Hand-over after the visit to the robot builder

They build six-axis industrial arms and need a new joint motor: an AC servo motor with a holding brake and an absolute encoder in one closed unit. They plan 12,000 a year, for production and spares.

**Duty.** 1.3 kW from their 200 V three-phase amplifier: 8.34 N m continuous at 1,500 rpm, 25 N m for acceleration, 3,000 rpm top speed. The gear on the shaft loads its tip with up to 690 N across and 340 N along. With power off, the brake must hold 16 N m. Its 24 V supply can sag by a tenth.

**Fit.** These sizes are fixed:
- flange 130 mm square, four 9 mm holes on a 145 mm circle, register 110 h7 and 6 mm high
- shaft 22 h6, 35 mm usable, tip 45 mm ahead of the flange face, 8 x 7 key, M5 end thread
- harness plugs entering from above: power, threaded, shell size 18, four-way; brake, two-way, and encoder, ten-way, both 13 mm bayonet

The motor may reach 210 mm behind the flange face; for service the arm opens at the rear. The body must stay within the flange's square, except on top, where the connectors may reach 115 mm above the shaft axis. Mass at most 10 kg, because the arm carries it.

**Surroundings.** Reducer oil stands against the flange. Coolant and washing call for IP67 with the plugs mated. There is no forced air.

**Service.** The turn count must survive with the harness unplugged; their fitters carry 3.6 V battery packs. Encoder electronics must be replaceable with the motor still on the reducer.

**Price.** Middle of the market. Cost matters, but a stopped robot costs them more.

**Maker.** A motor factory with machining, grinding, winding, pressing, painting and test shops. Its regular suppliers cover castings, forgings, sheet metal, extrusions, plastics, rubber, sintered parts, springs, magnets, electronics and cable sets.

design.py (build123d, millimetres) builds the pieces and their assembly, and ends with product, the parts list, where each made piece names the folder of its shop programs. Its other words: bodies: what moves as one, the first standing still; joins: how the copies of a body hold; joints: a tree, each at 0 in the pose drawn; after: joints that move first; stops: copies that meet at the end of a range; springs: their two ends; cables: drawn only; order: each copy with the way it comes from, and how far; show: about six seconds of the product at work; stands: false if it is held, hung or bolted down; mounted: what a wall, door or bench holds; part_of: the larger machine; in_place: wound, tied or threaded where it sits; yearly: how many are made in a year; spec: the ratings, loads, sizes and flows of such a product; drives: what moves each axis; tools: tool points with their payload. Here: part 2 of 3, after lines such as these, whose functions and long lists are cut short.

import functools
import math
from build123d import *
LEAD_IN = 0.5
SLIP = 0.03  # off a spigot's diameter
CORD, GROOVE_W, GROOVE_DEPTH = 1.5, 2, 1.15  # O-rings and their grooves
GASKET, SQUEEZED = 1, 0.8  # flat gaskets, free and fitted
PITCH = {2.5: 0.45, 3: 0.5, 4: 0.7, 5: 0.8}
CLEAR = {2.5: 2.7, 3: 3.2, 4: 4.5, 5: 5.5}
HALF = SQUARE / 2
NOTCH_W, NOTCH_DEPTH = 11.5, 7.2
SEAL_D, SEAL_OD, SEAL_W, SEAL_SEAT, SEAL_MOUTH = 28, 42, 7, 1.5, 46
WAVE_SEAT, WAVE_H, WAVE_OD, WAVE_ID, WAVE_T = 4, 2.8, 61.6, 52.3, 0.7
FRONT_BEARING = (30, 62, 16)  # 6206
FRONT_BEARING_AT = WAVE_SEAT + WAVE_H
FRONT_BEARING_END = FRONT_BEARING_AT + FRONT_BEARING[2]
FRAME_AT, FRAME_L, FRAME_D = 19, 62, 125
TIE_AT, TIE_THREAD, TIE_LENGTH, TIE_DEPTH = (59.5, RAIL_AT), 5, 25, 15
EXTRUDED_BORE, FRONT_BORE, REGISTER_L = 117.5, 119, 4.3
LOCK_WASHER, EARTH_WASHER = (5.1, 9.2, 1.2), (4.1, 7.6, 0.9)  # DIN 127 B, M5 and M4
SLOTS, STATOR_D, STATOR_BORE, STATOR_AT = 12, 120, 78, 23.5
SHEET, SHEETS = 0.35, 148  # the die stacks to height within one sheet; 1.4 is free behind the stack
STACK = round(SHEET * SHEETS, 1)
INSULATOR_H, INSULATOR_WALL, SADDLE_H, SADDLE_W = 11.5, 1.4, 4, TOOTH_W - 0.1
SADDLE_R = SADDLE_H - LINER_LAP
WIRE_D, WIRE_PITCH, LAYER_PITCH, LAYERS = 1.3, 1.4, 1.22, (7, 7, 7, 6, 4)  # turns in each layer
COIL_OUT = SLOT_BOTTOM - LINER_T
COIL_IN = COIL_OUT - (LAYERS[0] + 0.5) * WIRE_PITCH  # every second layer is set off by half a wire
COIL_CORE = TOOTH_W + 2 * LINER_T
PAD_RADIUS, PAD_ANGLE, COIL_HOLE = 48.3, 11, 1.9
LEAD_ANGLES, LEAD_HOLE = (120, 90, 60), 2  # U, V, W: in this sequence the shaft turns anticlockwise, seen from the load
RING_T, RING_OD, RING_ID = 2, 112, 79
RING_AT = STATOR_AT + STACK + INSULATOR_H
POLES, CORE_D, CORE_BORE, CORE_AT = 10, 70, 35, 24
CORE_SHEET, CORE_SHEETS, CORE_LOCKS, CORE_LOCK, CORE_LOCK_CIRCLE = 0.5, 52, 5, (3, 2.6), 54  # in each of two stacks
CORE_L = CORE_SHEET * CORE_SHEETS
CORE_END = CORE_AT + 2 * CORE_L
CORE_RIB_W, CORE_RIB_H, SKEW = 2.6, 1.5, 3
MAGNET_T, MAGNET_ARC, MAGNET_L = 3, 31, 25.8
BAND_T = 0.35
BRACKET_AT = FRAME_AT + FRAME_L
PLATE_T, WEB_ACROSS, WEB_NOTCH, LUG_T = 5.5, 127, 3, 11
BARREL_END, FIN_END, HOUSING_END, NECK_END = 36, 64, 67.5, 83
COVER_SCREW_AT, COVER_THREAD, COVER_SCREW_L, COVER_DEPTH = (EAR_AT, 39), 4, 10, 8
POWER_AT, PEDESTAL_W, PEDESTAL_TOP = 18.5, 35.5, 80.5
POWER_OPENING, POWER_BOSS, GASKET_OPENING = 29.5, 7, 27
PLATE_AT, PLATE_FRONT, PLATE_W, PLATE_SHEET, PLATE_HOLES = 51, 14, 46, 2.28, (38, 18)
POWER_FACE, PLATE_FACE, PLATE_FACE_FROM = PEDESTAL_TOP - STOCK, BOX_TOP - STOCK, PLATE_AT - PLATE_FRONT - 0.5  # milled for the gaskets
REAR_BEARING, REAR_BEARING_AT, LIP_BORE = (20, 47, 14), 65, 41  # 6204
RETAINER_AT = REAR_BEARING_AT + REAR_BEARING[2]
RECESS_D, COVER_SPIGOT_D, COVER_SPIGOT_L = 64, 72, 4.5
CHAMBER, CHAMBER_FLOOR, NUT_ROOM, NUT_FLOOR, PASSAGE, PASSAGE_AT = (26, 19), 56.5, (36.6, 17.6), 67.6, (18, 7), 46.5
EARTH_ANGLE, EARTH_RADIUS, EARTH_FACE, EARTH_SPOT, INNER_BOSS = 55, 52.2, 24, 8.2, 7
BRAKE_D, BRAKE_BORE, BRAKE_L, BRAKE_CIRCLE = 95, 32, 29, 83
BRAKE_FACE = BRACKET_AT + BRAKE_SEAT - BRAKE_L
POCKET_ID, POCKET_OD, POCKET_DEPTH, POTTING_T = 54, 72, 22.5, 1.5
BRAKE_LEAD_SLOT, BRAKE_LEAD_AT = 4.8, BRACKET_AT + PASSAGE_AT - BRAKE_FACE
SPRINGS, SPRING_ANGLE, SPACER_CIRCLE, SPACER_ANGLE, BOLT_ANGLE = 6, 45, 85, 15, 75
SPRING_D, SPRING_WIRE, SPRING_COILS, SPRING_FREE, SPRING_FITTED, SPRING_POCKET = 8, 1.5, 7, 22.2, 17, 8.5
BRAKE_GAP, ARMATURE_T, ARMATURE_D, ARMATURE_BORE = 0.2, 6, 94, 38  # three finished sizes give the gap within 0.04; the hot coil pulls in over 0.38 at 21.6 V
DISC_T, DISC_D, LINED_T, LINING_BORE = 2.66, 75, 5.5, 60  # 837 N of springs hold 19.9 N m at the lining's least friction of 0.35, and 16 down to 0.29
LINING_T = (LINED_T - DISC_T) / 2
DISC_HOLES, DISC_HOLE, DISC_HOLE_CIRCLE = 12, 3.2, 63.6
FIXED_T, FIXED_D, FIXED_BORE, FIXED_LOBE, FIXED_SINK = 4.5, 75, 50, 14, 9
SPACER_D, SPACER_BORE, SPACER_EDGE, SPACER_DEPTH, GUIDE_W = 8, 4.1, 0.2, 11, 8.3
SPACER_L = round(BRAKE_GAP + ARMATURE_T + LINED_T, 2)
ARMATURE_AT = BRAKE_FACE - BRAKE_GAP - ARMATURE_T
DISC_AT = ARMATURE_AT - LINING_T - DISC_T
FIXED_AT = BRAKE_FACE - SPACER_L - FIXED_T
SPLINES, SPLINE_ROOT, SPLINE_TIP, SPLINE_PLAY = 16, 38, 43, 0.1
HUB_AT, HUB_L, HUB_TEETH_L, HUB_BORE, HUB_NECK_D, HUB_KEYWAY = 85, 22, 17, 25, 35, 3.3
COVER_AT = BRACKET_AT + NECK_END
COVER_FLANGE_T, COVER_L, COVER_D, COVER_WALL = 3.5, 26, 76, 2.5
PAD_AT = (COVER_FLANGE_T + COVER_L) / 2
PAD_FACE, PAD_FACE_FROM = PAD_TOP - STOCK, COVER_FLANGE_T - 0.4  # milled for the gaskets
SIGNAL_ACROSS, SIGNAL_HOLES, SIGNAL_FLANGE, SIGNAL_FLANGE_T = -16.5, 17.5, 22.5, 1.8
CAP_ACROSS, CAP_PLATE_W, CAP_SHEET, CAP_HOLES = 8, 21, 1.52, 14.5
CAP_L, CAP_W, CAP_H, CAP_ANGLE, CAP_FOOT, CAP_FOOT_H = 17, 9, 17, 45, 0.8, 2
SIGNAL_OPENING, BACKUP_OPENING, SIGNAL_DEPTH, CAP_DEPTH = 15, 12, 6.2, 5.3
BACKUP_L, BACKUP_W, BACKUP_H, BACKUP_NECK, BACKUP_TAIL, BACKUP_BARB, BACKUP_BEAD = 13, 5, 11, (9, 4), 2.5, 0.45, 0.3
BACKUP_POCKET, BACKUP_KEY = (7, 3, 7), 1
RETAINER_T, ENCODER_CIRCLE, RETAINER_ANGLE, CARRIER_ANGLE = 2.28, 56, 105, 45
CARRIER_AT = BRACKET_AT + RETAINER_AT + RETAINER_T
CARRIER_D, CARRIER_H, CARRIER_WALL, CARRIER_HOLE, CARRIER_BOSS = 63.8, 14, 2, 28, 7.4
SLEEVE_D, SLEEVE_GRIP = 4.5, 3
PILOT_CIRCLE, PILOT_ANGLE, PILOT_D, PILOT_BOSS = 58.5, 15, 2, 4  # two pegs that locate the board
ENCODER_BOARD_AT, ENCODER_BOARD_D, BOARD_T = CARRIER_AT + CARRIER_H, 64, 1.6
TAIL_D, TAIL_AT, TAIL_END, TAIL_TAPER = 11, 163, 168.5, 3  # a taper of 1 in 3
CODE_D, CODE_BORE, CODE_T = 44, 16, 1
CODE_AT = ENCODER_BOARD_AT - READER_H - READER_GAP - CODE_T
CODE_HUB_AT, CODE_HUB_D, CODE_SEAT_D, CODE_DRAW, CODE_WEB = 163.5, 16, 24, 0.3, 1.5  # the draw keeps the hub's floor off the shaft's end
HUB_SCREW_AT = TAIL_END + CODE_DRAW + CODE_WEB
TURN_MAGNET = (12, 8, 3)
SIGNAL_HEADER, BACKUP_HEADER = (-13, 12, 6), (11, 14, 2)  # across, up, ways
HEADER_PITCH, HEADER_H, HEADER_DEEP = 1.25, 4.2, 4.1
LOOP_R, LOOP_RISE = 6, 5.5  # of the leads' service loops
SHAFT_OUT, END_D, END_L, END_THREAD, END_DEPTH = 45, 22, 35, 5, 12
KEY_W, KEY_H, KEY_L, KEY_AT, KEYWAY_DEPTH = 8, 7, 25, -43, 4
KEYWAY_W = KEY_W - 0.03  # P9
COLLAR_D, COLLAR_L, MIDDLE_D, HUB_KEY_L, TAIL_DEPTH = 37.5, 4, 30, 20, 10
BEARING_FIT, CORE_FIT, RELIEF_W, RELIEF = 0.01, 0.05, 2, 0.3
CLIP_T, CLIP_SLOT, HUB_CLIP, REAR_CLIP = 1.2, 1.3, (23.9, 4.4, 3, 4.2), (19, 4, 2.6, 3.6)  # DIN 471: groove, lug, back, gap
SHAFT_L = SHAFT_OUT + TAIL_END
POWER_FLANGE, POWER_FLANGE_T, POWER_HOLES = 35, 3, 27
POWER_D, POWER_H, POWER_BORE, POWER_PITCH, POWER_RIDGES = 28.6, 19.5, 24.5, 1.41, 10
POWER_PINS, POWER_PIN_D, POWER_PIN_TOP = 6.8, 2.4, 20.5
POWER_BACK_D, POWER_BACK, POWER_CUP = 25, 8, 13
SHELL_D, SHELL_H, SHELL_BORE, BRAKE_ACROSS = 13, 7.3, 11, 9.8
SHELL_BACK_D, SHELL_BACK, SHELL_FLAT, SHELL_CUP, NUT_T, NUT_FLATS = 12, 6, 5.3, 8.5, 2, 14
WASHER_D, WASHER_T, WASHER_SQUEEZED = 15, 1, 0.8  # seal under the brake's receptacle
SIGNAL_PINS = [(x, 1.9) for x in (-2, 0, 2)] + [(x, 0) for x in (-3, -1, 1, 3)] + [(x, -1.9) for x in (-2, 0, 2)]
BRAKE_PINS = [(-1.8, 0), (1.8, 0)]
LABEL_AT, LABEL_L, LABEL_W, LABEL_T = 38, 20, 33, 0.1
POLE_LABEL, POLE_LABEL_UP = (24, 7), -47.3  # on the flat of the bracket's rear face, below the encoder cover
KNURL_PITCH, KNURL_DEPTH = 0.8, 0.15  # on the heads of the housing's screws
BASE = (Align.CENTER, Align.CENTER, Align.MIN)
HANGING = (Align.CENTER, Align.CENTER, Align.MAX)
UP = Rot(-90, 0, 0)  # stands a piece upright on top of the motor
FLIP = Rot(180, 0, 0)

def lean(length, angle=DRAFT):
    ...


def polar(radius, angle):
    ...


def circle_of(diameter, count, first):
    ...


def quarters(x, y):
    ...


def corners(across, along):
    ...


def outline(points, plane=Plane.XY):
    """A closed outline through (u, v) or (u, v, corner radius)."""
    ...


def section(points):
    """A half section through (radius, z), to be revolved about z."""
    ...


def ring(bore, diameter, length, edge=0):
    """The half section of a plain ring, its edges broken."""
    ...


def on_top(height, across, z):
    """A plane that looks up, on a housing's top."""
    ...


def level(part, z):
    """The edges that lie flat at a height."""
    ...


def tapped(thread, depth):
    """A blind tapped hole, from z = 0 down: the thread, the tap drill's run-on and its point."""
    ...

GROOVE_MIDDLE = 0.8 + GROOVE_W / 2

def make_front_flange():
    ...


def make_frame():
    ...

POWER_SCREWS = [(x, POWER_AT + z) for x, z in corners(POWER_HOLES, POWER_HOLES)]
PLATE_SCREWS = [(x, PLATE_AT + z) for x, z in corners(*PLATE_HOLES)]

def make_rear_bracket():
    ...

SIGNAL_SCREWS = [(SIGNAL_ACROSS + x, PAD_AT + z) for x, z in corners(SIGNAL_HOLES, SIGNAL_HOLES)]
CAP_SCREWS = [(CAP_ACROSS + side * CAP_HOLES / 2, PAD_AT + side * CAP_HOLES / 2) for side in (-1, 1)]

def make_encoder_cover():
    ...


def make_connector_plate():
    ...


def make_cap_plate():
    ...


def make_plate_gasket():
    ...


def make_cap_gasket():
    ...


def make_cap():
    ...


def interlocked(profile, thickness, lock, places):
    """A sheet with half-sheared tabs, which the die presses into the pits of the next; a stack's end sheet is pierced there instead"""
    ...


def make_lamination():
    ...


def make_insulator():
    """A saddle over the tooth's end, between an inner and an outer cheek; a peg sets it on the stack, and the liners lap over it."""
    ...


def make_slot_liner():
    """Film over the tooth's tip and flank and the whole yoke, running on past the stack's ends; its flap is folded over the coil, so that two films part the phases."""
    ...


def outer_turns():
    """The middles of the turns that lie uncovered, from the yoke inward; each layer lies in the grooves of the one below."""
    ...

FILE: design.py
def make_stator_coil():
    """31 turns in five layers, drawn as one body with the ridges of its outer turns"""
    r, turns, base = WIRE_PITCH / 2, outer_turns(), COIL_CORE / 2
    outward = [(b - a).normalized().rotate(Axis.Z, -90) for a, b in zip(turns, turns[1:])]
    grooves = [turns[0] + Vector(r, 0.3), *[(a + b) / 2 + way * 0.3 for a, b, way in zip(turns, turns[1:], outward)], turns[-1] + Vector(-r, 0.3)]
    outward = [outward[0], *outward, outward[-1]]
    with BuildPart() as coil:
        with BuildSketch(Plane.XY.offset(STACK / 2)) as winding:
            with BuildLine():
                Polyline(grooves[-1], (COIL_IN, base + 0.2), (COIL_IN + 0.2, base), (COIL_OUT - 0.2, base), (COIL_OUT, base + 0.2), grooves[0])
                for k, middle in enumerate(turns):
                    ThreePointArc(grooves[k], middle + (outward[k] + outward[k + 1]).normalized() * r, grooves[k + 1])
            make_face()
        with BuildLine(Plane.YZ.offset(COIL_OUT)) as path:
            w, low, high = COIL_CORE / 2, -SADDLE_H, STACK + SADDLE_H
            FilletPolyline((w, STACK / 2), (w, high), (-w, high), (-w, low), (w, low), (w, 1), radius=SADDLE_R)
            Line((w, 1), (w, STACK / 2))
        sweep(winding.sketch, path.wire())
        with Locations(*[(*polar(PAD_RADIUS, side * PAD_ANGLE), STACK) for side in (-1, 1)]):
            Cylinder(WIRE_D / 2, INSULATOR_H + RING_T + 1, align=BASE)
            with Locations((0, 0, INSULATOR_H)):  # the solder round each end in the wiring board
                Cylinder(COIL_HOLE / 2 - 0.05, RING_T, align=BASE)
    return coil.part


COIL_ENDS = [360 / SLOTS * k + side * PAD_ANGLE for k in range(SLOTS) for side in (-1, 1)]


def make_wiring_board():
    with BuildPart() as board:
        revolve(ring(RING_ID, RING_OD, RING_T), Axis.Z)
        with Locations(*[polar(PAD_RADIUS, angle) for angle in COIL_ENDS]):
            Hole(COIL_HOLE / 2)
        with Locations(*[polar(PAD_RADIUS, angle) for angle in LEAD_ANGLES]):
            Hole(LEAD_HOLE / 2)
    return board.part


# ======== Rotor

def along_shaft(station):
    return SHAFT_OUT + station


def tail_radius(station):
    return (TAIL_D - (station - TAIL_AT) / TAIL_TAPER) / 2


REAR_SHOULDER = BRACKET_AT + REAR_BEARING_AT
REAR_CLIP_AT = REAR_SHOULDER + REAR_BEARING[2]
# The shaft's steps from its tip: diameter, end, and whether the step is ground.
SHAFT_STEPS = [(END_D, END_L, True), (SEAL_D, along_shaft(FRONT_BEARING_AT - 0.5), True), (FRONT_BEARING[0] + BEARING_FIT, along_shaft(FRONT_BEARING_END), True),
               (CORE_BORE + CORE_FIT, along_shaft(CORE_END), True), (COLLAR_D, along_shaft(CORE_END + COLLAR_L), False), (MIDDLE_D, along_shaft(HUB_AT), False),
               (HUB_BORE - 0.02, along_shaft(REAR_SHOULDER), True), (REAR_BEARING[0] + BEARING_FIT, along_shaft(TAIL_AT), True)]
COLLAR = 4  # the widest step
# Grooves: start, width, bottom diameter. Reliefs at the ground shoulders, then the two circlips
SHAFT_GROOVES = [*[(SHAFT_STEPS[k][1] - RELIEF_W, RELIEF_W, round(SHAFT_STEPS[k][0]) - 2 * RELIEF) for k in (2, 3)],
                 *[(SHAFT_STEPS[k - 1][1], RELIEF_W, round(SHAFT_STEPS[k][0]) - 2 * RELIEF) for k in (6, 7)],
                 (along_shaft(HUB_AT + HUB_L), CLIP_SLOT, HUB_CLIP[0]), (along_shaft(REAR_CLIP_AT), CLIP_SLOT, REAR_CLIP[0])]
CENTRES = (7.5, 6)  # mouths of the 60 degree centres at tip and tail
KEYWAY_END = along_shaft(KEY_AT + KEY_L)
HUB_KEY_AT, HUB_KEYWAY_L = HUB_AT + HUB_L / 2, HUB_KEY_L + 0.1


def shaft_profile(stock=0):
    """(radius, z) from tip to tail, each step with its lead-in, then the encoder's taper; stock is left on what is ground."""
    points, start = [], 0
    for k, (diameter, end, ground) in enumerate(SHAFT_STEPS):
        r, edge = diameter / 2 + stock * ground, (1 if k == 0 else LEAD_IN) + stock * ground
        points += [(r - edge, start), (r, start + edge)] if k <= COLLAR else [(r, start)]
        points += [(r, end - edge), (r - edge, end)] if k >= COLLAR else [(r, end)]
        start = end
    edge = 0.3 + stock
    return [*points, (TAIL_D / 2 + stock, start), (tail_radius(TAIL_END - edge) + stock, SHAFT_L - edge), (tail_radius(TAIL_END - edge) + stock - edge, SHAFT_L)]


def make_shaft():
    with BuildPart() as shaft:
        revolve(section([(0, 0), *shaft_profile(), (0, SHAFT_L)]), Axis.Z)
        for start, width, bottom in SHAFT_GROOVES:
            revolve(section([(bottom / 2, start), (bottom / 2 + 3, start), (bottom / 2 + 3, start + width), (bottom / 2, start + width)]), Axis.Z, mode=Mode.SUBTRACT)
        for place, thread, depth, mouth in ((FLIP, END_THREAD, END_DEPTH, CENTRES[0]), (Pos(0, 0, SHAFT_L), 4, TAIL_DEPTH, CENTRES[1])):
            with Locations(place):
                add(tapped(thread, depth), mode=Mode.SUBTRACT)
                Cone(0, mouth / 2, lean(mouth / 2, 60), align=HANGING, mode=Mode.SUBTRACT)
        with BuildSketch(on_top(END_D / 2 - KEYWAY_DEPTH, 0, 0)):
            SlotCenterToCenter(2 * KEYWAY_END, KEYWAY_W, rotation=90)
        with BuildSketch(on_top(HUB_BORE / 2 - KEYWAY_DEPTH, 0, along_shaft(HUB_KEY_AT))):
            SlotOverall(HUB_KEYWAY_L, KEY_W, rotation=90)
        extrude(amount=KEYWAY_DEPTH + 0.5, mode=Mode.SUBTRACT)
    return shaft.part


def core_profile():
    """Ribs between the magnets space them and take their torque"""
    with BuildSketch() as profile:
        Circle(CORE_D / 2)
        with PolarLocations(CORE_D / 2, POLES, 180 / POLES):
            RectangleRounded(2 * CORE_RIB_H, CORE_RIB_W, 0.5)
        Circle(CORE_BORE / 2, mode=Mode.SUBTRACT)
    return profile.sketch


ROTOR_LOCKS = circle_of(CORE_LOCK_CIRCLE, CORE_LOCKS, 0)


def make_rotor_lamination():
    return interlocked(core_profile(), CORE_SHEET, CORE_LOCK, ROTOR_LOCKS)


def make_rotor_magnet():
    with BuildPart() as magnet:
        revolve(ring(CORE_D, CORE_D + 2 * MAGNET_T, MAGNET_L, 0.3), Axis.Z, MAGNET_ARC)
    return magnet.part


def make_magnet_band():
    with BuildPart() as band:
        revolve(ring(CORE_D + 2 * MAGNET_T, CORE_D + 2 * (MAGNET_T + BAND_T), 2 * CORE_L), Axis.Z)
    return band.part


# ======== Brake

def make_brake_body():
    """A pot magnet; z = 0 is its pole face."""
    with BuildPart() as body:
        revolve(ring(BRAKE_BORE, BRAKE_D - SLIP, BRAKE_L, LEAD_IN), Axis.Z)
        revolve(ring(POCKET_ID, POCKET_OD, POCKET_DEPTH), Axis.Z, mode=Mode.SUBTRACT)
        with PolarLocations(BRAKE_CIRCLE / 2, SPRINGS, SPRING_ANGLE):
            Cylinder(SPRING_POCKET / 2, SPRING_FITTED - BRAKE_GAP, align=BASE, mode=Mode.SUBTRACT)
        with PolarLocations(BRAKE_CIRCLE / 2, 3, BOLT_ANGLE):
            Hole(CLEAR[4] / 2)
        with Locations(*[Pos(x, y) * FLIP for x, y in circle_of(SPACER_CIRCLE, 3, SPACER_ANGLE)]):
            add(tapped(4, SPACER_DEPTH), mode=Mode.SUBTRACT)
        with BuildSketch(on_top(POCKET_OD / 2 - 1, 0, 0)):  # the leads go down this slot with the coil, and lie in it while the brake goes into the bracket
            SlotCenterToCenter(2 * BRAKE_LEAD_AT, BRAKE_LEAD_SLOT, rotation=90)
        extrude(amount=BRAKE_D / 2, mode=Mode.SUBTRACT)
    return body.part


def make_brake_coil():
    with BuildPart() as coil:
        revolve(ring(POCKET_ID + 0.4, POCKET_OD - 0.4, POCKET_DEPTH - POTTING_T, 0.8), Axis.Z)
    return coil.part


def make_brake_potting():
    with BuildPart() as resin:
        revolve(ring(POCKET_ID, POCKET_OD, POTTING_T - 0.5), Axis.Z)
    return resin.part


def make_brake_spring():
    """The room that the coil spring takes as fitted"""
    with BuildPart() as spring:
        revolve(ring(SPRING_D - 2 * SPRING_WIRE, SPRING_D, SPRING_FITTED), Axis.Z)
    return spring.part


def make_armature():
    """Three notches slide on the spacers; three clear the mounting screws."""
    with BuildPart() as armature:
        with BuildSketch() as disc:
            Circle(ARMATURE_D / 2)
            for circle, first in ((SPACER_CIRCLE, SPACER_ANGLE), (BRAKE_CIRCLE, BOLT_ANGLE)):
                with PolarLocations(circle / 2 + GUIDE_W / 2, 3, first):
                    SlotCenterToCenter(GUIDE_W, GUIDE_W, mode=Mode.SUBTRACT)
            fillet(disc.vertices().filter_by(lambda v: abs(math.hypot(v.X, v.Y) - ARMATURE_D / 2) < 0.01 and abs(v.Y) > 1), 3)
            Circle(ARMATURE_BORE / 2, mode=Mode.SUBTRACT)
        extrude(amount=ARMATURE_T)
    return armature.part


def fixed_profile():
    """A ring with a lobe over each spacer; the mounting screws and the power leads pass outside it."""
    with BuildSketch() as profile:
        Circle(FIXED_D / 2)
        with PolarLocations(SPACER_CIRCLE / 2 - FIXED_LOBE / 2, 3, SPACER_ANGLE):
            SlotCenterToCenter(FIXED_LOBE, FIXED_LOBE)
        fillet(profile.vertices().filter_by(lambda v: abs(math.hypot(v.X, v.Y) - FIXED_D / 2) < 0.01 and abs(v.Y) > 1), 3)
        Circle(FIXED_BORE / 2, mode=Mode.SUBTRACT)
    return profile.sketch


def make_fixed_plate():
    with BuildPart() as plate:
        extrude(fixed_profile(), FIXED_T)
        with Locations(*[Pos(x, y) * FLIP for x, y in circle_of(SPACER_CIRCLE, 3, SPACER_ANGLE)]):
            CounterSinkHole(CLEAR[4] / 2, FIXED_SINK / 2, counter_sink_angle=90)
    return plate.part


def make_brake_spacer():
    """Its close bore centres it on its screw, so that it cannot be clamped against the armature."""
    with BuildPart() as spacer:
        revolve(ring(SPACER_BORE, SPACER_D, SPACER_L, SPACER_EDGE), Axis.Z)
    return spacer.part


def spline(play=0):
    """The straight-flanked spline, grown by play all round."""
    root, tip, step = SPLINE_ROOT / 2 + play, SPLINE_TIP / 2 + play, 360 / SPLINES
    wide = math.degrees(play / root)
    tooth = ((root, -0.31 * step - wide), (tip, -0.19 * step - wide), (tip, 0.19 * step + wide), (root, 0.31 * step + wide))
    return [(*polar(radius, angle + step * k), 0.8) for k in range(SPLINES) for radius, angle in tooth]


def make_brake_disc():
    with BuildPart() as disc:
        Cylinder(DISC_D / 2, DISC_T, align=BASE)
        extrude(outline(spline(SPLINE_PLAY)), DISC_T, mode=Mode.SUBTRACT)
        with PolarLocations(DISC_HOLE_CIRCLE / 2, DISC_HOLES):
            Hole(DISC_HOLE / 2)
    return disc.part


def make_brake_lining():
    """Pressed over both sides of the disc and through its holes, then faced; z = 0 is the disc's front."""
    with BuildPart() as lining:
        with BuildSketch(Plane.XY.offset(-LINING_T)):
            Circle(DISC_D / 2)
            Circle(LINING_BORE / 2, mode=Mode.SUBTRACT)
        extrude(amount=LINED_T)
        add(make_brake_disc(), mode=Mode.SUBTRACT)
    return lining.part


def hub_bore(diameter=HUB_BORE):
    """The bore with its DIN 6885 keyway."""
    with BuildSketch() as bore:
        Circle(diameter / 2)
        RectangleRounded(KEY_W + 0.04, HUB_BORE / 2 + HUB_KEYWAY, 0.3, align=(Align.CENTER, Align.MIN))
    return bore.sketch


def make_brake_hub():
    with BuildPart() as hub:
        extrude(outline(spline()), HUB_TEETH_L)
        tip, r = SPLINE_TIP / 2, HUB_BORE / 2
        foot = HUB_TEETH_L - LEAD_IN  # the teeth lead into the disc; their chamfer ends in a flat for the punch
        revolve(section([(tip - 1.2, HUB_TEETH_L), (tip - 0.3, foot), (tip + 1, foot), (tip + 1, HUB_TEETH_L)]), Axis.Z, mode=Mode.SUBTRACT)
        Cylinder(HUB_NECK_D / 2, HUB_L, align=BASE)
        extrude(hub_bore(), HUB_L, mode=Mode.SUBTRACT)
        Cone(r + LEAD_IN, r - LEAD_IN, 2 * LEAD_IN, align=BASE, mode=Mode.SUBTRACT)  # leads onto the shaft
    return hub.part


# ======== Encoder

def make_bearing_retainer():
    with BuildPart() as retainer:
        revolve(ring(LIP_BORE, RECESS_D - 0.2, RETAINER_T), Axis.Z)
        with PolarLocations(ENCODER_CIRCLE / 2, 6, RETAINER_ANGLE):
            Hole(CLEAR[3] / 2)
    return retainer.part


def make_encoder_carrier():
    """A cup that holds the board over the code disc: pegs locate it, and steel sleeves in the bosses take the screws' load."""
    r = CARRIER_D / 2
    with BuildPart() as carrier:
        revolve(section([(CARRIER_HOLE / 2 - 0.05, 0), (r, 0), (r - lean(CARRIER_H, 0.8), CARRIER_H), (r - CARRIER_WALL + 0.2, CARRIER_H), (r - CARRIER_WALL, CARRIER_WALL, 0.8), (CARRIER_HOLE / 2, CARRIER_WALL)]), Axis.Z)
        with PolarLocations(ENCODER_CIRCLE / 2, 3, CARRIER_ANGLE):
            Cone(CARRIER_BOSS / 2, CARRIER_BOSS / 2 - 0.2, CARRIER_H, align=BASE)
            Cylinder((SLEEVE_D - 0.08) / 2, CARRIER_H, align=BASE, mode=Mode.SUBTRACT)
        with Locations((0, 0, SLEEVE_GRIP)), PolarLocations(ENCODER_CIRCLE / 2, 3, CARRIER_ANGLE):
            Cone((SLEEVE_D - 0.08) / 2, SLEEVE_D / 2 + 0.1, CARRIER_H - SLEEVE_GRIP, align=BASE, mode=Mode.SUBTRACT)
        with PolarLocations(ENCODER_CIRCLE / 2, 3, RETAINER_ANGLE):  # windows for the retainer's screw heads
            Cone(3, 3.2, CARRIER_H, align=BASE, mode=Mode.SUBTRACT)
        with PolarLocations(PILOT_CIRCLE / 2, 2, PILOT_ANGLE):
            Cone(PILOT_BOSS / 2, PILOT_BOSS / 2 - 0.2, CARRIER_H, align=BASE)
            Cylinder((PILOT_D - 0.05) / 2, CARRIER_H + BOARD_T + 0.6, align=BASE)
        chamfer(level(carrier, CARRIER_H + BOARD_T + 0.6), 0.4)
    return carrier.part


def make_carrier_sleeve():
    with BuildPart() as sleeve:
        revolve(ring(CLEAR[3], SLEEVE_D, CARRIER_H, 0.1), Axis.Z)
    return sleeve.part


CODE_SEAT, CODE_FLOOR = CODE_AT - CODE_HUB_AT, TAIL_END + CODE_DRAW - CODE_HUB_AT
CODE_HUB_L = CODE_SEAT + CODE_T
CODE_HUB_OUTSIDE = [(CODE_HUB_D / 2 - 0.3, 0), (CODE_HUB_D / 2, 0.3), (CODE_HUB_D / 2, CODE_SEAT - 2), (CODE_SEAT_D / 2, CODE_SEAT - 2), (CODE_SEAT_D / 2, CODE_SEAT),
                    (CODE_BORE / 2 - 0.1, CODE_SEAT), (CODE_BORE / 2 - 0.1, CODE_HUB_L - 0.3), (CODE_BORE / 2 - 0.4, CODE_HUB_L)]  # 0.1 a side to centre the disc in
CODE_HUB_POCKET = [(TURN_MAGNET[0] / 2 + 0.4, CODE_HUB_L), (TURN_MAGNET[0] / 2 + 0.1, CODE_HUB_L - 0.3), (TURN_MAGNET[0] / 2 + 0.1, CODE_FLOOR + CODE_WEB), (CLEAR[4] / 2, CODE_FLOOR + CODE_WEB)]
CODE_HUB_BORE = [(tail_radius(CODE_HUB_AT + 0.3) + 0.3, 0), (tail_radius(CODE_HUB_AT + 0.3), 0.3), (tail_radius(CODE_HUB_AT + CODE_FLOOR), CODE_FLOOR), (CLEAR[4] / 2, CODE_FLOOR)]


def make_encoder_hub():
    """Its screw draws it onto the shaft's taper, which centres it without play and holds 5 N m."""
    with BuildPart() as hub:
        revolve(section([*CODE_HUB_OUTSIDE, *CODE_HUB_POCKET, *CODE_HUB_BORE[::-1]]), Axis.Z)
    return hub.part


def make_code_disc():
    with BuildPart() as disc:
        revolve(ring(CODE_BORE, CODE_D, CODE_T, 0.1), Axis.Z)
    return disc.part


def make_turn_magnet():
    with BuildPart() as magnet:
        revolve(ring(TURN_MAGNET[1], TURN_MAGNET[0], TURN_MAGNET[2], 0.2), Axis.Z)
    return magnet.part


def make_encoder_board():
    with BuildPart() as board:
        Cylinder(ENCODER_BOARD_D / 2, BOARD_T, align=BASE)
        with PolarLocations(ENCODER_CIRCLE / 2, 3, CARRIER_ANGLE):
            Hole(CLEAR[3] / 2)
        with PolarLocations(PILOT_CIRCLE / 2, 2, PILOT_ANGLE):
            Hole(PILOT_D / 2)
    return board.part


def make_header(ways):
    """A JST GH side-entry header, its mouth toward +y."""
    width = (ways - 1) * HEADER_PITCH
    with BuildPart() as header:
        Box(width + 4.5, HEADER_DEEP, HEADER_H, align=BASE)
        with Locations((0, 1, 0.6)):
            Box(width + 2.6, HEADER_DEEP, HEADER_H - 1.2, align=BASE, mode=Mode.SUBTRACT)
        with Locations((0, 0.4, HEADER_H)):  # window for the latch
            Box(2.2, 1.6, 1, align=HANGING, mode=Mode.SUBTRACT)
    return header.part


def make_plug(ways):
    width = (ways - 1) * HEADER_PITCH
    with BuildPart() as plug:
        with Locations((0, 1 - HEADER_DEEP / 2, 0.6)):
            Box(width + 2.6, 5.7, HEADER_H - 1.2, align=(Align.CENTER, Align.MIN, Align.MIN))
        roof = HEADER_H - 0.6
        extrude(outline([(-0.2, roof), (1.15, roof), (1.15, roof + 0.4)], Plane.YZ), 1, both=True)  # latch, and its thumb piece
        with Locations((0, HEADER_DEEP / 2 + 0.3, 0.6)):
            Box(2, 2.3, HEADER_H, align=(Align.CENTER, Align.MIN, Align.MIN))
    return plug.part


# ======== Receptacles, drawn upright on their seats

def make_power_receptacle():
    r, top, first = POWER_D / 2, POWER_FLANGE_T + POWER_H, POWER_FLANGE_T + 2.4
    ridges = [p for k in range(POWER_RIDGES) for z in [first + k * POWER_PITCH] for p in ((r - 0.75, z), (r, z + 0.4 * POWER_PITCH), (r, z + 0.6 * POWER_PITCH))]
    with BuildPart() as shell:
        with BuildSketch():
            RectangleRounded(POWER_FLANGE, POWER_FLANGE, 2.5)
            with Locations(*corners(POWER_HOLES, POWER_HOLES)):
                Circle(CLEAR[3] / 2, mode=Mode.SUBTRACT)
        extrude(amount=POWER_FLANGE_T)
        revolve(section([(0, -POWER_BACK), (POWER_BACK_D / 2, -POWER_BACK), (POWER_BACK_D / 2, 1), (r, 1), (r, first - 0.7), *ridges, (r - 0.75, first + POWER_RIDGES * POWER_PITCH),
                         (r - 0.1, top - 2.4), (r - 0.1, top - 1.2), (r - 1.1, top), (POWER_BORE / 2, top), (POWER_BORE / 2, POWER_FLANGE_T + 3), (0, POWER_FLANGE_T + 3)]), Axis.Z)
        with Locations((-POWER_BORE / 2, 0, POWER_FLANGE_T)):  # key
            Box(2.4, 2.4, POWER_H - 1, align=BASE)
        with Locations(*corners(POWER_PINS, POWER_PINS)):
            Hole(POWER_PIN_D / 2, POWER_H)
    return shell.part


def make_contact(diameter, top, cup):
    with BuildPart() as pin:
        revolve(section([(0, -cup), (diameter / 2, -cup), (diameter / 2, top, diameter * 0.45), (0, top)]), Axis.Z)
    return pin.part


def bayonet_shell(seat, height, pins):
    with BuildPart() as shell:
        revolve(section([(0, -SHELL_BACK), (SHELL_BACK_D / 2, -SHELL_BACK), (SHELL_BACK_D / 2, seat), (SHELL_D / 2 + 0.5, seat), (SHELL_D / 2 + 0.5, seat + 1), (SHELL_D / 2, seat + 1.3),
                         (SHELL_D / 2, seat + height, 0.4), (SHELL_BORE / 2, seat + height), (SHELL_BORE / 2, seat + 1.5), (0, seat + 1.5)]), Axis.Z)
        with Locations((0, 0, seat + height - 2.8)), PolarLocations(SHELL_D / 2, 3, 215):  # bayonet lugs
            Box(1.6, 3, 2.3, align=BASE)
        with Locations((-SHELL_BORE / 2, 0, seat + 1)):  # key
            Box(1.2, 1.2, height - 1.5, align=BASE)
        with Locations(*pins):
            Hole(0.5, SHELL_H + 2)
    return shell.part


def make_brake_receptacle():
    with BuildPart() as receptacle:
        add(bayonet_shell(0, SHELL_H - WASHER_SQUEEZED, BRAKE_PINS))
        with Locations((0, SHELL_FLAT, -WASHER_SQUEEZED / 2)):
            Box(SHELL_BACK_D, 2, SHELL_BACK, align=(Align.CENTER, Align.MIN, Align.MAX), mode=Mode.SUBTRACT)
    return receptacle.part


def make_sealing_washer():
    with BuildPart() as washer:
        revolve(ring(SHELL_BACK_D, WASHER_D, WASHER_T), Axis.Z)
    return washer.part


def make_encoder_receptacle():
    with BuildPart() as receptacle:
        with BuildSketch():
            RectangleRounded(SIGNAL_FLANGE, SIGNAL_FLANGE, 2)
            Circle(SHELL_BACK_D / 2 - 1, mode=Mode.SUBTRACT)
            with Locations(*corners(SIGNAL_HOLES, SIGNAL_HOLES)):
                Circle(CLEAR[2.5] / 2, mode=Mode.SUBTRACT)
        extrude(amount=SIGNAL_FLANGE_T)
        add(bayonet_shell(SIGNAL_FLANGE_T - 0.3, SHELL_H, SIGNAL_PINS))
    return receptacle.part


def make_receptacle_nut():
    with BuildPart() as nut:
        with BuildSketch():
            RegularPolygon(NUT_FLATS / 2, 6, major_radius=False, rotation=30)
            Circle(SHELL_BACK_D / 2, mode=Mode.SUBTRACT)
        extrude(amount=NUT_T)
    return nut.part


def make_flange_gasket(width, opening, holes, hole):
    with BuildPart() as gasket:
        with BuildSketch():
            RectangleRounded(width, width, 2.5)
            Circle(opening / 2, mode=Mode.SUBTRACT)
            with Locations(*corners(holes, holes)):
                Circle(hole / 2, mode=Mode.SUBTRACT)
        extrude(amount=GASKET)
    return gasket.part


def make_backup_socket():
    """Its hollow neck snaps into the cap plate with a barb on each side"""
    (length, width), below = (size - 0.2 for size in BACKUP_NECK), CAP_SHEET + BACKUP_TAIL
    with BuildPart() as socket:
        with BuildSketch():
            SlotOverall(BACKUP_L, BACKUP_W)
        extrude(amount=BACKUP_H)
        with BuildSketch(Plane.XY.offset(2)):  # sealing bead
            SlotOverall(BACKUP_L + 2 * BACKUP_BEAD, BACKUP_W + 2 * BACKUP_BEAD)
        extrude(amount=1.5, taper=10)
        with BuildSketch():
            SlotOverall(length, width)
        extrude(amount=-below)
        barbs = [(width / 2 + BACKUP_BARB, -CAP_SHEET), (width / 2 - 0.1, -below)]
        extrude(outline([*barbs, *[(-y, z) for y, z in barbs[::-1]]], Plane.YZ), 1.5, both=True)
        with BuildSketch():
            SlotOverall(length - 1.2, width - 1.2)
        extrude(amount=-below, mode=Mode.SUBTRACT)
        with Locations((0, 0, BACKUP_H)):
            Box(*BACKUP_POCKET, align=HANGING, mode=Mode.SUBTRACT)
        with Locations(((BACKUP_POCKET[0] - BACKUP_KEY) / 2, (BACKUP_POCKET[1] - BACKUP_KEY) / 2, BACKUP_H)):  # a key in one corner lets the plug in one way only
            Box(BACKUP_KEY, BACKUP_KEY, BACKUP_POCKET[2], align=HANGING)
        with Locations((0, 0, -below)), GridLocations(2.5, 0, 2, 1):  # pins
            Box(0.64, 0.64, below + BACKUP_H - 2, align=BASE)
    return socket.part


def make_socket_sealant():
    """A bead round the socket's neck under the plate; it shuts the slot"""
    with BuildPart() as bead:
        with BuildSketch(Plane.XY.offset(-CAP_SHEET)):
            SlotOverall(*(size + 2.4 for size in BACKUP_NECK))
            SlotOverall(*(size - 1 for size in BACKUP_NECK), mode=Mode.SUBTRACT)
        extrude(amount=-BACKUP_TAIL / 2)
        add(make_backup_socket(), mode=Mode.SUBTRACT)
    return bead.part


# ======== Standard parts

def make_bearing_ring(size, inner):
    """Balls, cage and seals count with the outer ring"""
    bore, outside, width = size
    between = bore + 0.32 * (outside - bore)
    with BuildPart() as race:
        revolve(ring(bore, between, width, 0.6) if inner else ring(between + 0.6, outside, width, 0.6), Axis.Z)
    return race.part


def make_oil_seal():
    """Two lips and a garter spring; the open side is at +z."""
    r, h, w = SEAL_D / 2, (SEAL_OD - SEAL_D) / 2, SEAL_W
    case = [(0.93, 0), (1, 0.1), (1, 0.9), (0.93, 1), (0.76, 1), (0.72, 0.95), (0.72, 0.28)]
    lip = [(0.3, 0.28), (0.25, 0.42), (0.3, 0.56), (0.3, 0.76), (0.36, 0.8), (0.36, 0.88), (0.3, 0.95), (0.23, 0.95), (0, 0.72), (0.205, 0.28), (0.2, 0.19), (0, 0.1), (0, 0.04), (0.22, 0)]
    with BuildPart() as seal:
        with BuildSketch(Plane.XZ):
            add(outline([*[(r + a * h, b * w) for a, b in case], *[(r + a * w, b * w) for a, b in lip]]))
            with Locations((r + 0.34 * w, 0.66 * w)):
                Circle(0.07 * w)
        revolve(axis=Axis.Z)
    return seal.part


def make_wave_washer():
    wave = (WAVE_H - WAVE_T) / 2
    rims = [Edge.make_spline([(*polar(d / 2, a), wave + wave * math.cos(math.radians(3 * a))) for a in range(0, 360, 10)], periodic=True) for d in (WAVE_ID, WAVE_OD)]
    with BuildPart() as washer:
        extrude(Face.make_surface_from_curves(*rims), amount=WAVE_T, dir=(0, 0, 1))
    return washer.part


def make_o_ring(bore):
    with BuildPart() as seal:
        Torus((bore + CORD) / 2, CORD / 2)
    return seal.part


def make_circlip(groove, lug, back, gap):
    inner, across = groove / 2, gap / 2 + 2
    with BuildPart() as clip:
        with BuildSketch() as flat:
            with Locations((0, 0.2 * back)):
                Circle(inner + 0.8 * back)
            with Locations((-across, -0.6 * inner), (across, -0.6 * inner)):
                Rectangle(4, inner + lug, align=(Align.CENTER, Align.MAX))
            Circle(inner + lug, mode=Mode.INTERSECT)
            Circle(inner, mode=Mode.SUBTRACT)
            Rectangle(gap, inner + 2 * lug, align=(Align.CENTER, Align.MAX), mode=Mode.SUBTRACT)
            fillet(flat.vertices(), 0.15 * back)
            down = math.sqrt((inner + lug - 2) ** 2 - across**2)
            with Locations((-across, -down), (across, -down)):
                Circle(1, mode=Mode.SUBTRACT)
        extrude(amount=CLIP_T)
    return clip.part


def make_output_key():
    with BuildPart() as key:
        Box(KEY_L, KEY_W, KEY_H, align=BASE)
        chamfer(key.edges(), 0.5)
    return key.part


def make_hub_key():
    with BuildPart() as key:
        with BuildSketch():
            SlotOverall(HUB_KEY_L, KEY_W)
        extrude(amount=KEY_H)
        chamfer(key.edges().filter_by(Plane.XY), 0.3)
    return key.part


def make_lock_washer(bore, diameter, thickness):
    with BuildPart() as washer:
        revolve(ring(bore, diameter, thickness), Axis.Z)
        with Locations(Location((diameter / 2, 0, thickness / 2), (30, 0, 0))):
            Box(diameter / 2, 0.3, 4 * thickness, mode=Mode.SUBTRACT)
    return washer.part


def shank(thread, length):
    return [(0, -length), (0.38 * thread, -length), (thread / 2, 0.12 * thread - length)]


def make_cap_screw(thread, length, knurled=False):
    head, key = {3: (5.5, 2.5), 4: (7, 3), 5: (8.5, 4)}[thread]
    with BuildPart() as screw:
        revolve(section([*shank(thread, length), (thread / 2, 0), (head / 2, 0), (head / 2, 0.9 * thread), (head / 2 - 0.1 * thread, thread), (0, thread)]), Axis.Z)
        with BuildSketch(Plane.XY.offset(thread)):
            RegularPolygon(key / 2, 6, major_radius=False)
        extrude(amount=-0.55 * thread, mode=Mode.SUBTRACT)
        if knurled:
            with BuildSketch(Plane.XY.offset(0.15 * thread)):
                with PolarLocations(head / 2, round(math.pi * head / KNURL_PITCH)):
                    RegularPolygon(KNURL_DEPTH, 4)
            extrude(amount=thread, mode=Mode.SUBTRACT)
    return screw.part


def make_countersunk_screw(length):
    with BuildPart() as screw:
        revolve(section([*shank(4, length), (2, -2.48), (4.48, 0), (0, 0)]), Axis.Z)
        with BuildSketch():
            RegularPolygon(1.25, 6, major_radius=False)
        extrude(amount=-1.8, mode=Mode.SUBTRACT)
    return screw.part


SEMS_WASHERS = 1.2


def make_pan_screw(thread, length, washers=False):
    """Cross-recessed; a sems screw carries a captive plain and spring washer."""
    head, high = {2.5: (5, 2.1), 3: (5.6, 2.4)}[thread]
    seat = SEMS_WASHERS * washers
    under = [(3, 0), (3, 0.5), (2.65, 0.5), (2.65, seat)] if washers else [(head / 2, 0)]
    with BuildPart() as screw:
        revolve(section([*shank(thread, length - seat), (thread / 2, 0), *under, *[(head / 2, seat)] * washers, (head / 2, seat + high, 0.55 * high), (0, seat + high)]), Axis.Z)
        for turn in (0, 90):
            with BuildSketch(Plane.XY.offset(seat + high)):
                Rectangle(thread, 0.25 * thread, rotation=turn)
            extrude(amount=-0.55 * high, taper=8, mode=Mode.SUBTRACT)
    return screw.part


TERMINAL_T, TERMINAL_TUBE, TERMINAL_END = 1.6, 4.2, 14


def make_earth_terminal():
    with BuildPart() as lug:
        with BuildSketch():
            Circle(4)
            with Locations((2, 0)):
                Rectangle(4.2, 8)
            Circle(2.15, mode=Mode.SUBTRACT)
        extrude(amount=TERMINAL_T)
        with BuildSketch(Plane.YZ.offset(4)), Locations((0, TERMINAL_T / 2)):
            RectangleRounded(8, TERMINAL_T, 0.2 * TERMINAL_T)
        with BuildSketch(Plane.YZ.offset(TERMINAL_END / 2)), Locations((0, TERMINAL_TUBE / 2)):
            RectangleRounded(TERMINAL_TUBE, TERMINAL_TUBE, TERMINAL_TUBE / 2 - 0.02)
        loft()
        with Locations(Location((TERMINAL_END, 0, TERMINAL_TUBE / 2), (0, -90, 0))):
            Cylinder(TERMINAL_TUBE / 2, TERMINAL_END / 2, align=BASE)
            Cylinder(1.3, TERMINAL_END / 2, align=BASE, mode=Mode.SUBTRACT)
    return lug.part


def make_label():
    """The rating label, left blank."""
    with BuildPart() as label:
        with BuildSketch(on_top(0, 0, LABEL_L / 2)):
            RectangleRounded(LABEL_W, LABEL_L, 1)
        extrude(amount=FRAME_D)
        revolve(ring(FRAME_D, FRAME_D + 2 * LABEL_T, LABEL_L), Axis.Z, mode=Mode.INTERSECT)
    return label.part


def make_pole_label():
    """It keeps the pole angle for a new encoder board; the print is not drawn."""
    with BuildPart() as label:
        with BuildSketch():
            RectangleRounded(*POLE_LABEL, 1)
        extrude(amount=LABEL_T)
    return label.part


# ======== Assembly

MOTOR = Location(Plane((0, 0, HALF), x_dir=(0, 1, 0), z_dir=(1, 0, 0)))


def at(station, turn=0, place=(0, 0)):
    return MOTOR * Pos(*place, station) * Rot(0, 0, turn)


def top(station, height, across=0):
    return MOTOR * Pos(across, height, station) * UP

POWER_STATION, PLATE_STATION, PAD_STATION = BRACKET_AT + POWER_AT, BRACKET_AT + PLATE_AT, COVER_AT + PAD_AT
POWER_SEAT, PLATE_SEAT, SIGNAL_SEAT = POWER_FACE + SQUEEZED, PLATE_FACE + SQUEEZED, PAD_FACE + SQUEEZED
PLATE_TOP, CAP_SEAT = PLATE_SEAT + PLATE_SHEET, SIGNAL_SEAT + CAP_SHEET
SHELL_SEAT = PLATE_TOP + WASHER_SQUEEZED
TEETH = [360 / SLOTS * k for k in range(SLOTS)]
HEADER_AT = ENCODER_BOARD_AT + BOARD_T
EARTH_AT, EARTH_TURN = polar(EARTH_RADIUS, EARTH_ANGLE), EARTH_ANGLE + 98

if __name__ == "__main__":
    lamination, insulator, liner, coil = make_lamination(), make_insulator(), make_slot_liner(), make_stator_coil()
    core_sheet, magnet, spacer, spring, sleeve = make_rotor_lamination(), make_rotor_magnet(), make_brake_spacer(), make_brake_spring(), make_carrier_sleeve()
    tie_screw, lock_washer, cover_screw = make_cap_screw(TIE_THREAD, TIE_LENGTH, True), make_lock_washer(*LOCK_WASHER), make_cap_screw(COVER_THREAD, COVER_SCREW_L, True)
    brake_screw, spacer_screw, retainer_screw, board_screw = make_cap_screw(4, 35), make_countersunk_screw(25), make_cap_screw(3, 8), make_pan_screw(3, 25)
    long_sems, short_sems, signal_screw = make_pan_screw(3, 10, True), make_pan_screw(3, 8, True), make_pan_screw(2.5, 8)
    power_pin = make_contact(POWER_PIN_D, POWER_PIN_TOP, POWER_CUP)
    brake_pin, signal_pin = make_contact(1, SHELL_H - 2, SHELL_CUP), make_contact(1, SHELL_H, SHELL_CUP)
    ties, spacers = quarters(*TIE_AT), circle_of(SPACER_CIRCLE, 3, SPACER_ANGLE)
    rows = [(CORE_AT + row * CORE_L, row * SKEW) for row in (0, 1)]
    stacks = [at(CORE_AT + CORE_L) * FLIP, at(CORE_AT + CORE_L, SKEW)]  # back to back, their tabs outward
    assembly = Compound(children=[
        at(0) * make_front_flange(),  # Front flange-1
        at(FRAME_AT) * make_frame(),  # Frame-1
        at(BRACKET_AT) * make_rear_bracket(),  # Rear bracket-1
        at(COVER_AT) * make_encoder_cover(),  # Encoder cover-1
        at(LABEL_AT) * make_label(),  # Rating label-1
        at(BRACKET_AT + HOUSING_END, 0, (0, POLE_LABEL_UP)) * make_pole_label(),  # Pole label-1
        *[at(NOTCH_DEPTH - LOCK_WASHER[2], 0, p) * FLIP * tie_screw for p in ties],  # Flange screw
        *[at(BRACKET_AT + LUG_T + LOCK_WASHER[2], 0, p) * tie_screw for p in ties],  # Bracket screw
        *[at(station, 0, p) * lock_washer for station in (NOTCH_DEPTH - LOCK_WASHER[2], BRACKET_AT + LUG_T) for p in ties],  # Lock washer
        *[at(COVER_AT + COVER_FLANGE_T, 0, p) * cover_screw for p in quarters(*COVER_SCREW_AT)],  # Cover screw
        at(FRAME_AT + GROOVE_MIDDLE) * make_o_ring(FRONT_BORE - 2 * CORD),  # Front O-ring-1
        at(BRACKET_AT - GROOVE_MIDDLE) * make_o_ring(STATOR_D - 2 * CORD),  # Rear O-ring-1
        at(COVER_AT + GROOVE_MIDDLE) * make_o_ring(COVER_SPIGOT_D - 2 * CORD),  # Cover O-ring-1
        at(SEAL_SEAT) * FLIP * make_oil_seal(),  # Oil seal-1
        at(WAVE_SEAT) * make_wave_washer(),  # Wave washer-1
        at(FRONT_BEARING_AT) * make_bearing_ring(FRONT_BEARING, False),  # Front bearing outer ring-1
        at(FRONT_BEARING_AT) * make_bearing_ring(FRONT_BEARING, True),  # Front bearing inner ring-1
        at(REAR_SHOULDER) * make_bearing_ring(REAR_BEARING, False),  # Rear bearing outer ring-1
        at(REAR_SHOULDER) * make_bearing_ring(REAR_BEARING, True),  # Rear bearing inner ring-1
        at(BRACKET_AT + RETAINER_AT) * make_bearing_retainer(),  # Bearing retainer-1
        *[at(CARRIER_AT, 0, p) * retainer_screw for p in circle_of(ENCODER_CIRCLE, 3, RETAINER_ANGLE)],  # Retainer screw
        *[at(STATOR_AT + SHEET * k, tooth) * lamination for tooth in TEETH for k in range(SHEETS)],  # Stator lamination
        *[place * insulator for tooth in TEETH for place in (at(STATOR_AT, tooth) * FLIP, at(STATOR_AT + STACK, tooth))],  # Insulator
        *[place * liner for tooth in TEETH for place in (at(STATOR_AT, tooth), at(STATOR_AT + STACK, tooth) * FLIP)],  # Slot liner
        *[at(STATOR_AT, tooth) * coil for tooth in TEETH],  # Stator coil
        at(RING_AT) * make_wiring_board(),  # Wiring board-1
        at(-SHAFT_OUT) * make_shaft(),  # Shaft-1
        top(KEY_AT + KEY_L / 2, END_D / 2 - KEYWAY_DEPTH) * Rot(0, 0, 90) * make_output_key(),  # Output key-1
        *[stack * Pos(0, 0, CORE_SHEET * k) * core_sheet for stack in stacks for k in range(CORE_SHEETS)],  # Rotor lamination
        *[at(station + (CORE_L - MAGNET_L) / 2, turn + 360 / POLES * k - MAGNET_ARC / 2) * magnet for station, turn in rows for k in range(POLES)],  # Rotor magnet
        at(CORE_AT) * make_magnet_band(),  # Magnet band-1
        at(REAR_CLIP_AT) * make_circlip(*REAR_CLIP),  # Bearing circlip-1
        top(HUB_KEY_AT, HUB_BORE / 2 - KEYWAY_DEPTH) * Rot(0, 0, 90) * make_hub_key(),  # Hub key-1
        at(HUB_AT) * make_brake_hub(),  # Brake hub-1
        at(HUB_AT + HUB_L) * make_circlip(*HUB_CLIP),  # Hub circlip-1
        at(DISC_AT) * make_brake_disc(),  # Brake disc-1
        at(DISC_AT) * make_brake_lining(),  # Brake lining-1
        at(BRAKE_FACE) * make_brake_body(),  # Brake body-1
        at(BRAKE_FACE + POTTING_T) * make_brake_coil(),  # Brake coil-1
        at(BRAKE_FACE + 0.5) * make_brake_potting(),  # Brake potting-1
        *[at(BRAKE_FACE - BRAKE_GAP, 0, p) * spring for p in circle_of(BRAKE_CIRCLE, SPRINGS, SPRING_ANGLE)],  # Brake spring
        at(ARMATURE_AT) * make_armature(),  # Armature-1
        *[at(BRAKE_FACE - SPACER_L, 0, p) * spacer for p in spacers],  # Brake spacer
        at(FIXED_AT) * make_fixed_plate(),  # Fixed plate-1
        *[at(FIXED_AT, 0, p) * FLIP * spacer_screw for p in spacers],  # Spacer screw
        *[at(BRAKE_FACE, 0, p) * FLIP * brake_screw for p in circle_of(BRAKE_CIRCLE, 3, BOLT_ANGLE)],  # Brake screw
        at(BRACKET_AT + EARTH_FACE, EARTH_TURN, EARTH_AT) * FLIP * make_earth_terminal(),  # Earth terminal-1
        at(BRACKET_AT + EARTH_FACE - TERMINAL_T, 0, EARTH_AT) * FLIP * make_lock_washer(*EARTH_WASHER),  # Earth washer-1
        at(BRACKET_AT + EARTH_FACE - TERMINAL_T - EARTH_WASHER[2], 0, EARTH_AT) * FLIP * make_cap_screw(4, 8),  # Earth screw-1
        at(CARRIER_AT) * make_encoder_carrier(),  # Encoder carrier-1
        *[at(CARRIER_AT, 0, p) * sleeve for p in circle_of(ENCODER_CIRCLE, 3, CARRIER_ANGLE)],  # Carrier sleeve
        at(CODE_HUB_AT) * make_encoder_hub(),  # Encoder hub-1
        at(CODE_AT) * make_code_disc(),  # Code disc-1
        at(HUB_SCREW_AT) * make_turn_magnet(),  # Turn magnet-1
        at(HUB_SCREW_AT) * make_cap_screw(4, 10),  # Hub screw-1
        at(ENCODER_BOARD_AT) * make_encoder_board(),  # Encoder board-1
        *[at(HEADER_AT, 0, p) * board_screw for p in circle_of(ENCODER_CIRCLE, 3, CARRIER_ANGLE)],  # Board screw
        at(HEADER_AT, 0, SIGNAL_HEADER[:2]) * make_header(SIGNAL_HEADER[2]),  # Signal header-1
        at(HEADER_AT, 0, SIGNAL_HEADER[:2]) * make_plug(SIGNAL_HEADER[2]),  # Signal plug-1
        at(HEADER_AT, 0, BACKUP_HEADER[:2]) * make_header(BACKUP_HEADER[2]),  # Backup header-1
        at(HEADER_AT, 0, BACKUP_HEADER[:2]) * make_plug(BACKUP_HEADER[2]),  # Backup plug-1
        top(POWER_STATION, POWER_FACE) * make_flange_gasket(POWER_FLANGE, GASKET_OPENING, POWER_HOLES, CLEAR[3]),  # Power gasket-1
        top(POWER_STATION, POWER_SEAT) * make_power_receptacle(),  # Power receptacle-1
        *[top(POWER_STATION, POWER_SEAT) * Pos(p) * power_pin for p in corners(POWER_PINS, POWER_PINS)],  # Power pin
        *[top(BRACKET_AT + z, POWER_SEAT + POWER_FLANGE_T, x) * long_sems for x, z in POWER_SCREWS],  # Receptacle screw
        top(PLATE_STATION, PLATE_FACE) * make_plate_gasket(),  # Plate gasket-1
        top(PLATE_STATION, PLATE_SEAT) * make_connector_plate(),  # Connector plate-1
        top(PLATE_STATION, PLATE_TOP, BRAKE_ACROSS) * make_sealing_washer(),  # Sealing washer-1
        top(PLATE_STATION, SHELL_SEAT, BRAKE_ACROSS) * make_brake_receptacle(),  # Brake receptacle-1
        *[top(PLATE_STATION, SHELL_SEAT, BRAKE_ACROSS) * Pos(p) * brake_pin for p in BRAKE_PINS],  # Brake pin
        top(PLATE_STATION, PLATE_SEAT - NUT_T, BRAKE_ACROSS) * make_receptacle_nut(),  # Receptacle nut-1
        *[top(BRACKET_AT + z, PLATE_TOP, x) * long_sems for x, z in PLATE_SCREWS],  # Plate screw
        *[top(COVER_AT + z, CAP_SEAT, x) * short_sems for x, z in CAP_SCREWS],  # Cap plate screw
        top(PAD_STATION, PAD_FACE, SIGNAL_ACROSS) * make_flange_gasket(SIGNAL_FLANGE, SIGNAL_OPENING, SIGNAL_HOLES, CLEAR[2.5]),  # Encoder gasket-1
        top(PAD_STATION, SIGNAL_SEAT, SIGNAL_ACROSS) * make_encoder_receptacle(),  # Encoder receptacle-1
        *[top(PAD_STATION, SIGNAL_SEAT, SIGNAL_ACROSS) * Pos(p) * signal_pin for p in SIGNAL_PINS],  # Encoder pin
        *[top(COVER_AT + z, SIGNAL_SEAT + SIGNAL_FLANGE_T, x) * signal_screw for x, z in SIGNAL_SCREWS],  # Encoder receptacle screw
        top(PAD_STATION, PAD_FACE, CAP_ACROSS) * make_cap_gasket(),  # Cap gasket-1
        top(PAD_STATION, SIGNAL_SEAT, CAP_ACROSS) * make_cap_plate(),  # Cap plate-1
        top(PAD_STATION, CAP_SEAT, CAP_ACROSS) * Rot(0, 0, CAP_ANGLE) * make_backup_socket(),  # Backup socket-1
        top(PAD_STATION, CAP_SEAT, CAP_ACROSS) * Rot(0, 0, CAP_ANGLE) * make_socket_sealant(),  # Socket sealant-1
        top(PAD_STATION, CAP_SEAT, CAP_ACROSS) * Rot(0, 0, CAP_ANGLE) * make_cap(),  # Cap-1
    ])


# ======== Product

FRONT, REAR, ABOVE = [-1, 0, 0], [1, 0, 0], [0, 0, 1]
RISING, BACKWARD = (0, 1), (0, 0, 1)


def spot(across, up, station):
    return [round(station, 2), round(across, 2), round(HALF + up, 2)]


def way(across, up, back=0):
    return [round(back, 3), round(across, 3), round(up, 3)]


def copies(name, count, first=1):
    return [f"{name}-{first + k}" for k in range(count)]


def put(names, side, travel):
    return {"put": [names] if isinstance(names, str) else names, "from": side, "travel": travel}


def made(folder, material, finish, **more):
    return {"folder": folder, "material": material, "finish": finish, **more}


def bought(name, material, finish, grams, **more):
    return {"bought": name, "material": material, "finish": finish, "grams": grams, **more}


def sems(length):
    thread = {"male": True, "d": 3, "pitch": PITCH[3], "from": [0, 0, 0], "to": [0, 0, SEMS_WASHERS - length]}
    return bought(f"sems pan head screw M3 x {length} with captive washers", "steel", "zinc steel", round(0.55 + 0.045 * length, 2), threads=[thread])


def lead(diameter, colour, *points):
    return {"d": diameter, "finish": f"{colour} plastic", "through": [["housing", spot(*p), way(*heading)] for p, heading in points]}


def looped(colour, header, way_number, end):
    """A lead from a plug, once round behind the board, so that the cover lifts off with the plug still in; the ways count from the header's pin 1, at +x."""
    across, up, ways = header
    x, y, r = across + ((ways - 1) / 2 - way_number) * HEADER_PITCH, up + PLUG_END, LOOP_R + way_number * HEADER_PITCH
    turn = [((x + r - polar(r, a)[0], y + polar(r, a)[1], PLUG_AT + share * LOOP_RISE), (*polar(1, 90 - a), slope * LOOP_RISE / r))
            for a, share, slope in ((0, 0, 0), (90, 0.25, 0.3), (180, 0.75, 0.3), (270, 1, 0), (360, 1, 0))]
    return lead(0.8, colour, *turn, (end, RISING))


def sheets(tooth):
    return copies("Stator lamination", SHEETS, tooth * SHEETS + 1)


def segment(tooth):
    """The die stacks one tooth; it is lined, capped and wound, and the liners' flaps are folded shut."""
    stack, (across, up) = sheets(tooth), polar(1, TEETH[tooth] + 90)
    return {"group": f"segment {tooth + 1}", "steps": [
        {"put": stack[:1]}, *[put(sheet, REAR, 5) for sheet in stack[1:]],
        put(f"Slot liner-{2 * tooth + 1}", way(across, up), 20), put(f"Slot liner-{2 * tooth + 2}", way(-across, -up), 20),
        put(f"Insulator-{2 * tooth + 1}", FRONT, 15), put(f"Insulator-{2 * tooth + 2}", REAR, 15),
        {"put": [f"Stator coil-{tooth + 1}"], "in_place": "wound"}]}


def segment_joins(tooth):
    """The die presses each sheet's interlocks into the next, and tongue and groove lock the segments; impregnating resin later bonds sheets, winding and insulation."""
    stack, winding = sheets(tooth), f"Stator coil-{tooth + 1}"
    return [[*stack[:2], "press"],
            *[[a, b, "glue"] for a, b in zip(stack[1:], stack[2:])],
            [f"Insulator-{2 * tooth + 1}", stack[0], "glue"], [f"Insulator-{2 * tooth + 2}", stack[-1], "glue"],
            *[[f"Slot liner-{2 * tooth + k}", winding, "glue"] for k in (1, 2)], *[[f"Insulator-{2 * tooth + k}", winding, "glue"] for k in (1, 2)],
            [winding, "Wiring board-1", "solder"]]


CASTING, BLACK, RUBBER = "aluminium A380", "#1d1d1f paint", "black rubber"
POWER_PLUG = "sealed receptacle MS3102R18-10P, 4 pins, 500 V 23 A"
BRAKE_PLUG = "sealed bayonet receptacle, 13 mm shell, M12 panel thread with flat, 2 crimp pins, 200 V 10 A"
SIGNAL_PLUG = "sealed bayonet receptacle, 13 mm shell, square flange, 10 pins, 3 A"
FRONT_RACE = "deep groove ball bearing 6206-2RS, 30 x 62 x 16"
MAGNETS, CORES = copies("Rotor magnet", 2 * POLES), [copies("Rotor lamination", CORE_SHEETS, row * CORE_SHEETS + 1) for row in (0, 1)]
SPRING_SEATS = circle_of(BRAKE_CIRCLE, SPRINGS, SPRING_ANGLE)
RING_TOP, POWER_CUPS, NEAR_PIN = RING_AT + RING_T, POWER_SEAT - POWER_CUP, POWER_PINS / 2
# Insert 18-10: A, B, C and D run clockwise on the mating face, with the key between D and A.
CUP_A, CUP_B, CUP_C, CUP_D = (((x, POWER_CUPS, POWER_STATION + z), RISING) for x, z in quarters(-NEAR_PIN, -NEAR_PIN))
LEAD_U, LEAD_V, LEAD_W = (((*polar(PAD_RADIUS, angle), RING_TOP), BACKWARD) for angle in LEAD_ANGLES)
EARTH_WAY = polar(1, EARTH_TURN)
EARTH_END = (*(a + TERMINAL_END * b for a, b in zip(EARTH_AT, EARTH_WAY)), BRACKET_AT + EARTH_FACE - TERMINAL_TUBE / 2)
COIL_EXIT, PLUG_END, PLUG_AT = BRACKET_AT + PASSAGE_AT, 6.7 - HEADER_DEEP / 2, HEADER_AT + HEADER_H / 2
SIGNAL_WIRES = zip(("red", "black", "orange", "brown", "blue", "violet"), sorted((p for p in SIGNAL_PINS if p[1] <= 0), reverse=True))

product = {
    "name": "AC servo motor 1.3 kW with brake and absolute encoder",
    "yearly": 12000,
    "pieces": {
        "Front flange": made("front_flange", CASTING, BLACK),  # its machined faces are masked and stay bright
        "Frame": made("frame", "aluminium 6063-T6", BLACK),
        "Rear bracket": made("rear_bracket", CASTING, BLACK),
        "Encoder cover": made("encoder_cover", CASTING, BLACK),
        "Connector plate": made("connector_plate", "steel DC01", BLACK),
        "Cap plate": made("cap_plate", "steel DC01", BLACK),
        "Plate gasket": made("plate_gasket", "rubber NBR", RUBBER),
        "Cap gasket": made("cap_gasket", "rubber NBR", RUBBER),
        "Cap": made("cap", "rubber NBR", RUBBER),
        "Stator lamination": made("stator_lamination", "electrical steel M270-35A", "steel"),
        "Insulator": made("insulator", "PBT-GF30 V0", "#e8e2d0 plastic"),
        "Slot liner": made("slot_liner", "PET", "white plastic", flexible=True),
        "Wiring board": made("wiring_board", "FR4", "green plastic"),
        "Shaft": made("shaft", "alloy steel 42CrMo4", "steel"),
        "Rotor lamination": made("rotor_lamination", "electrical steel M400-50A", "steel"),
        "Brake body": made("brake_body", "mild steel S235", "zinc steel"),
        "Armature": made("armature", "mild steel S235", "steel"),
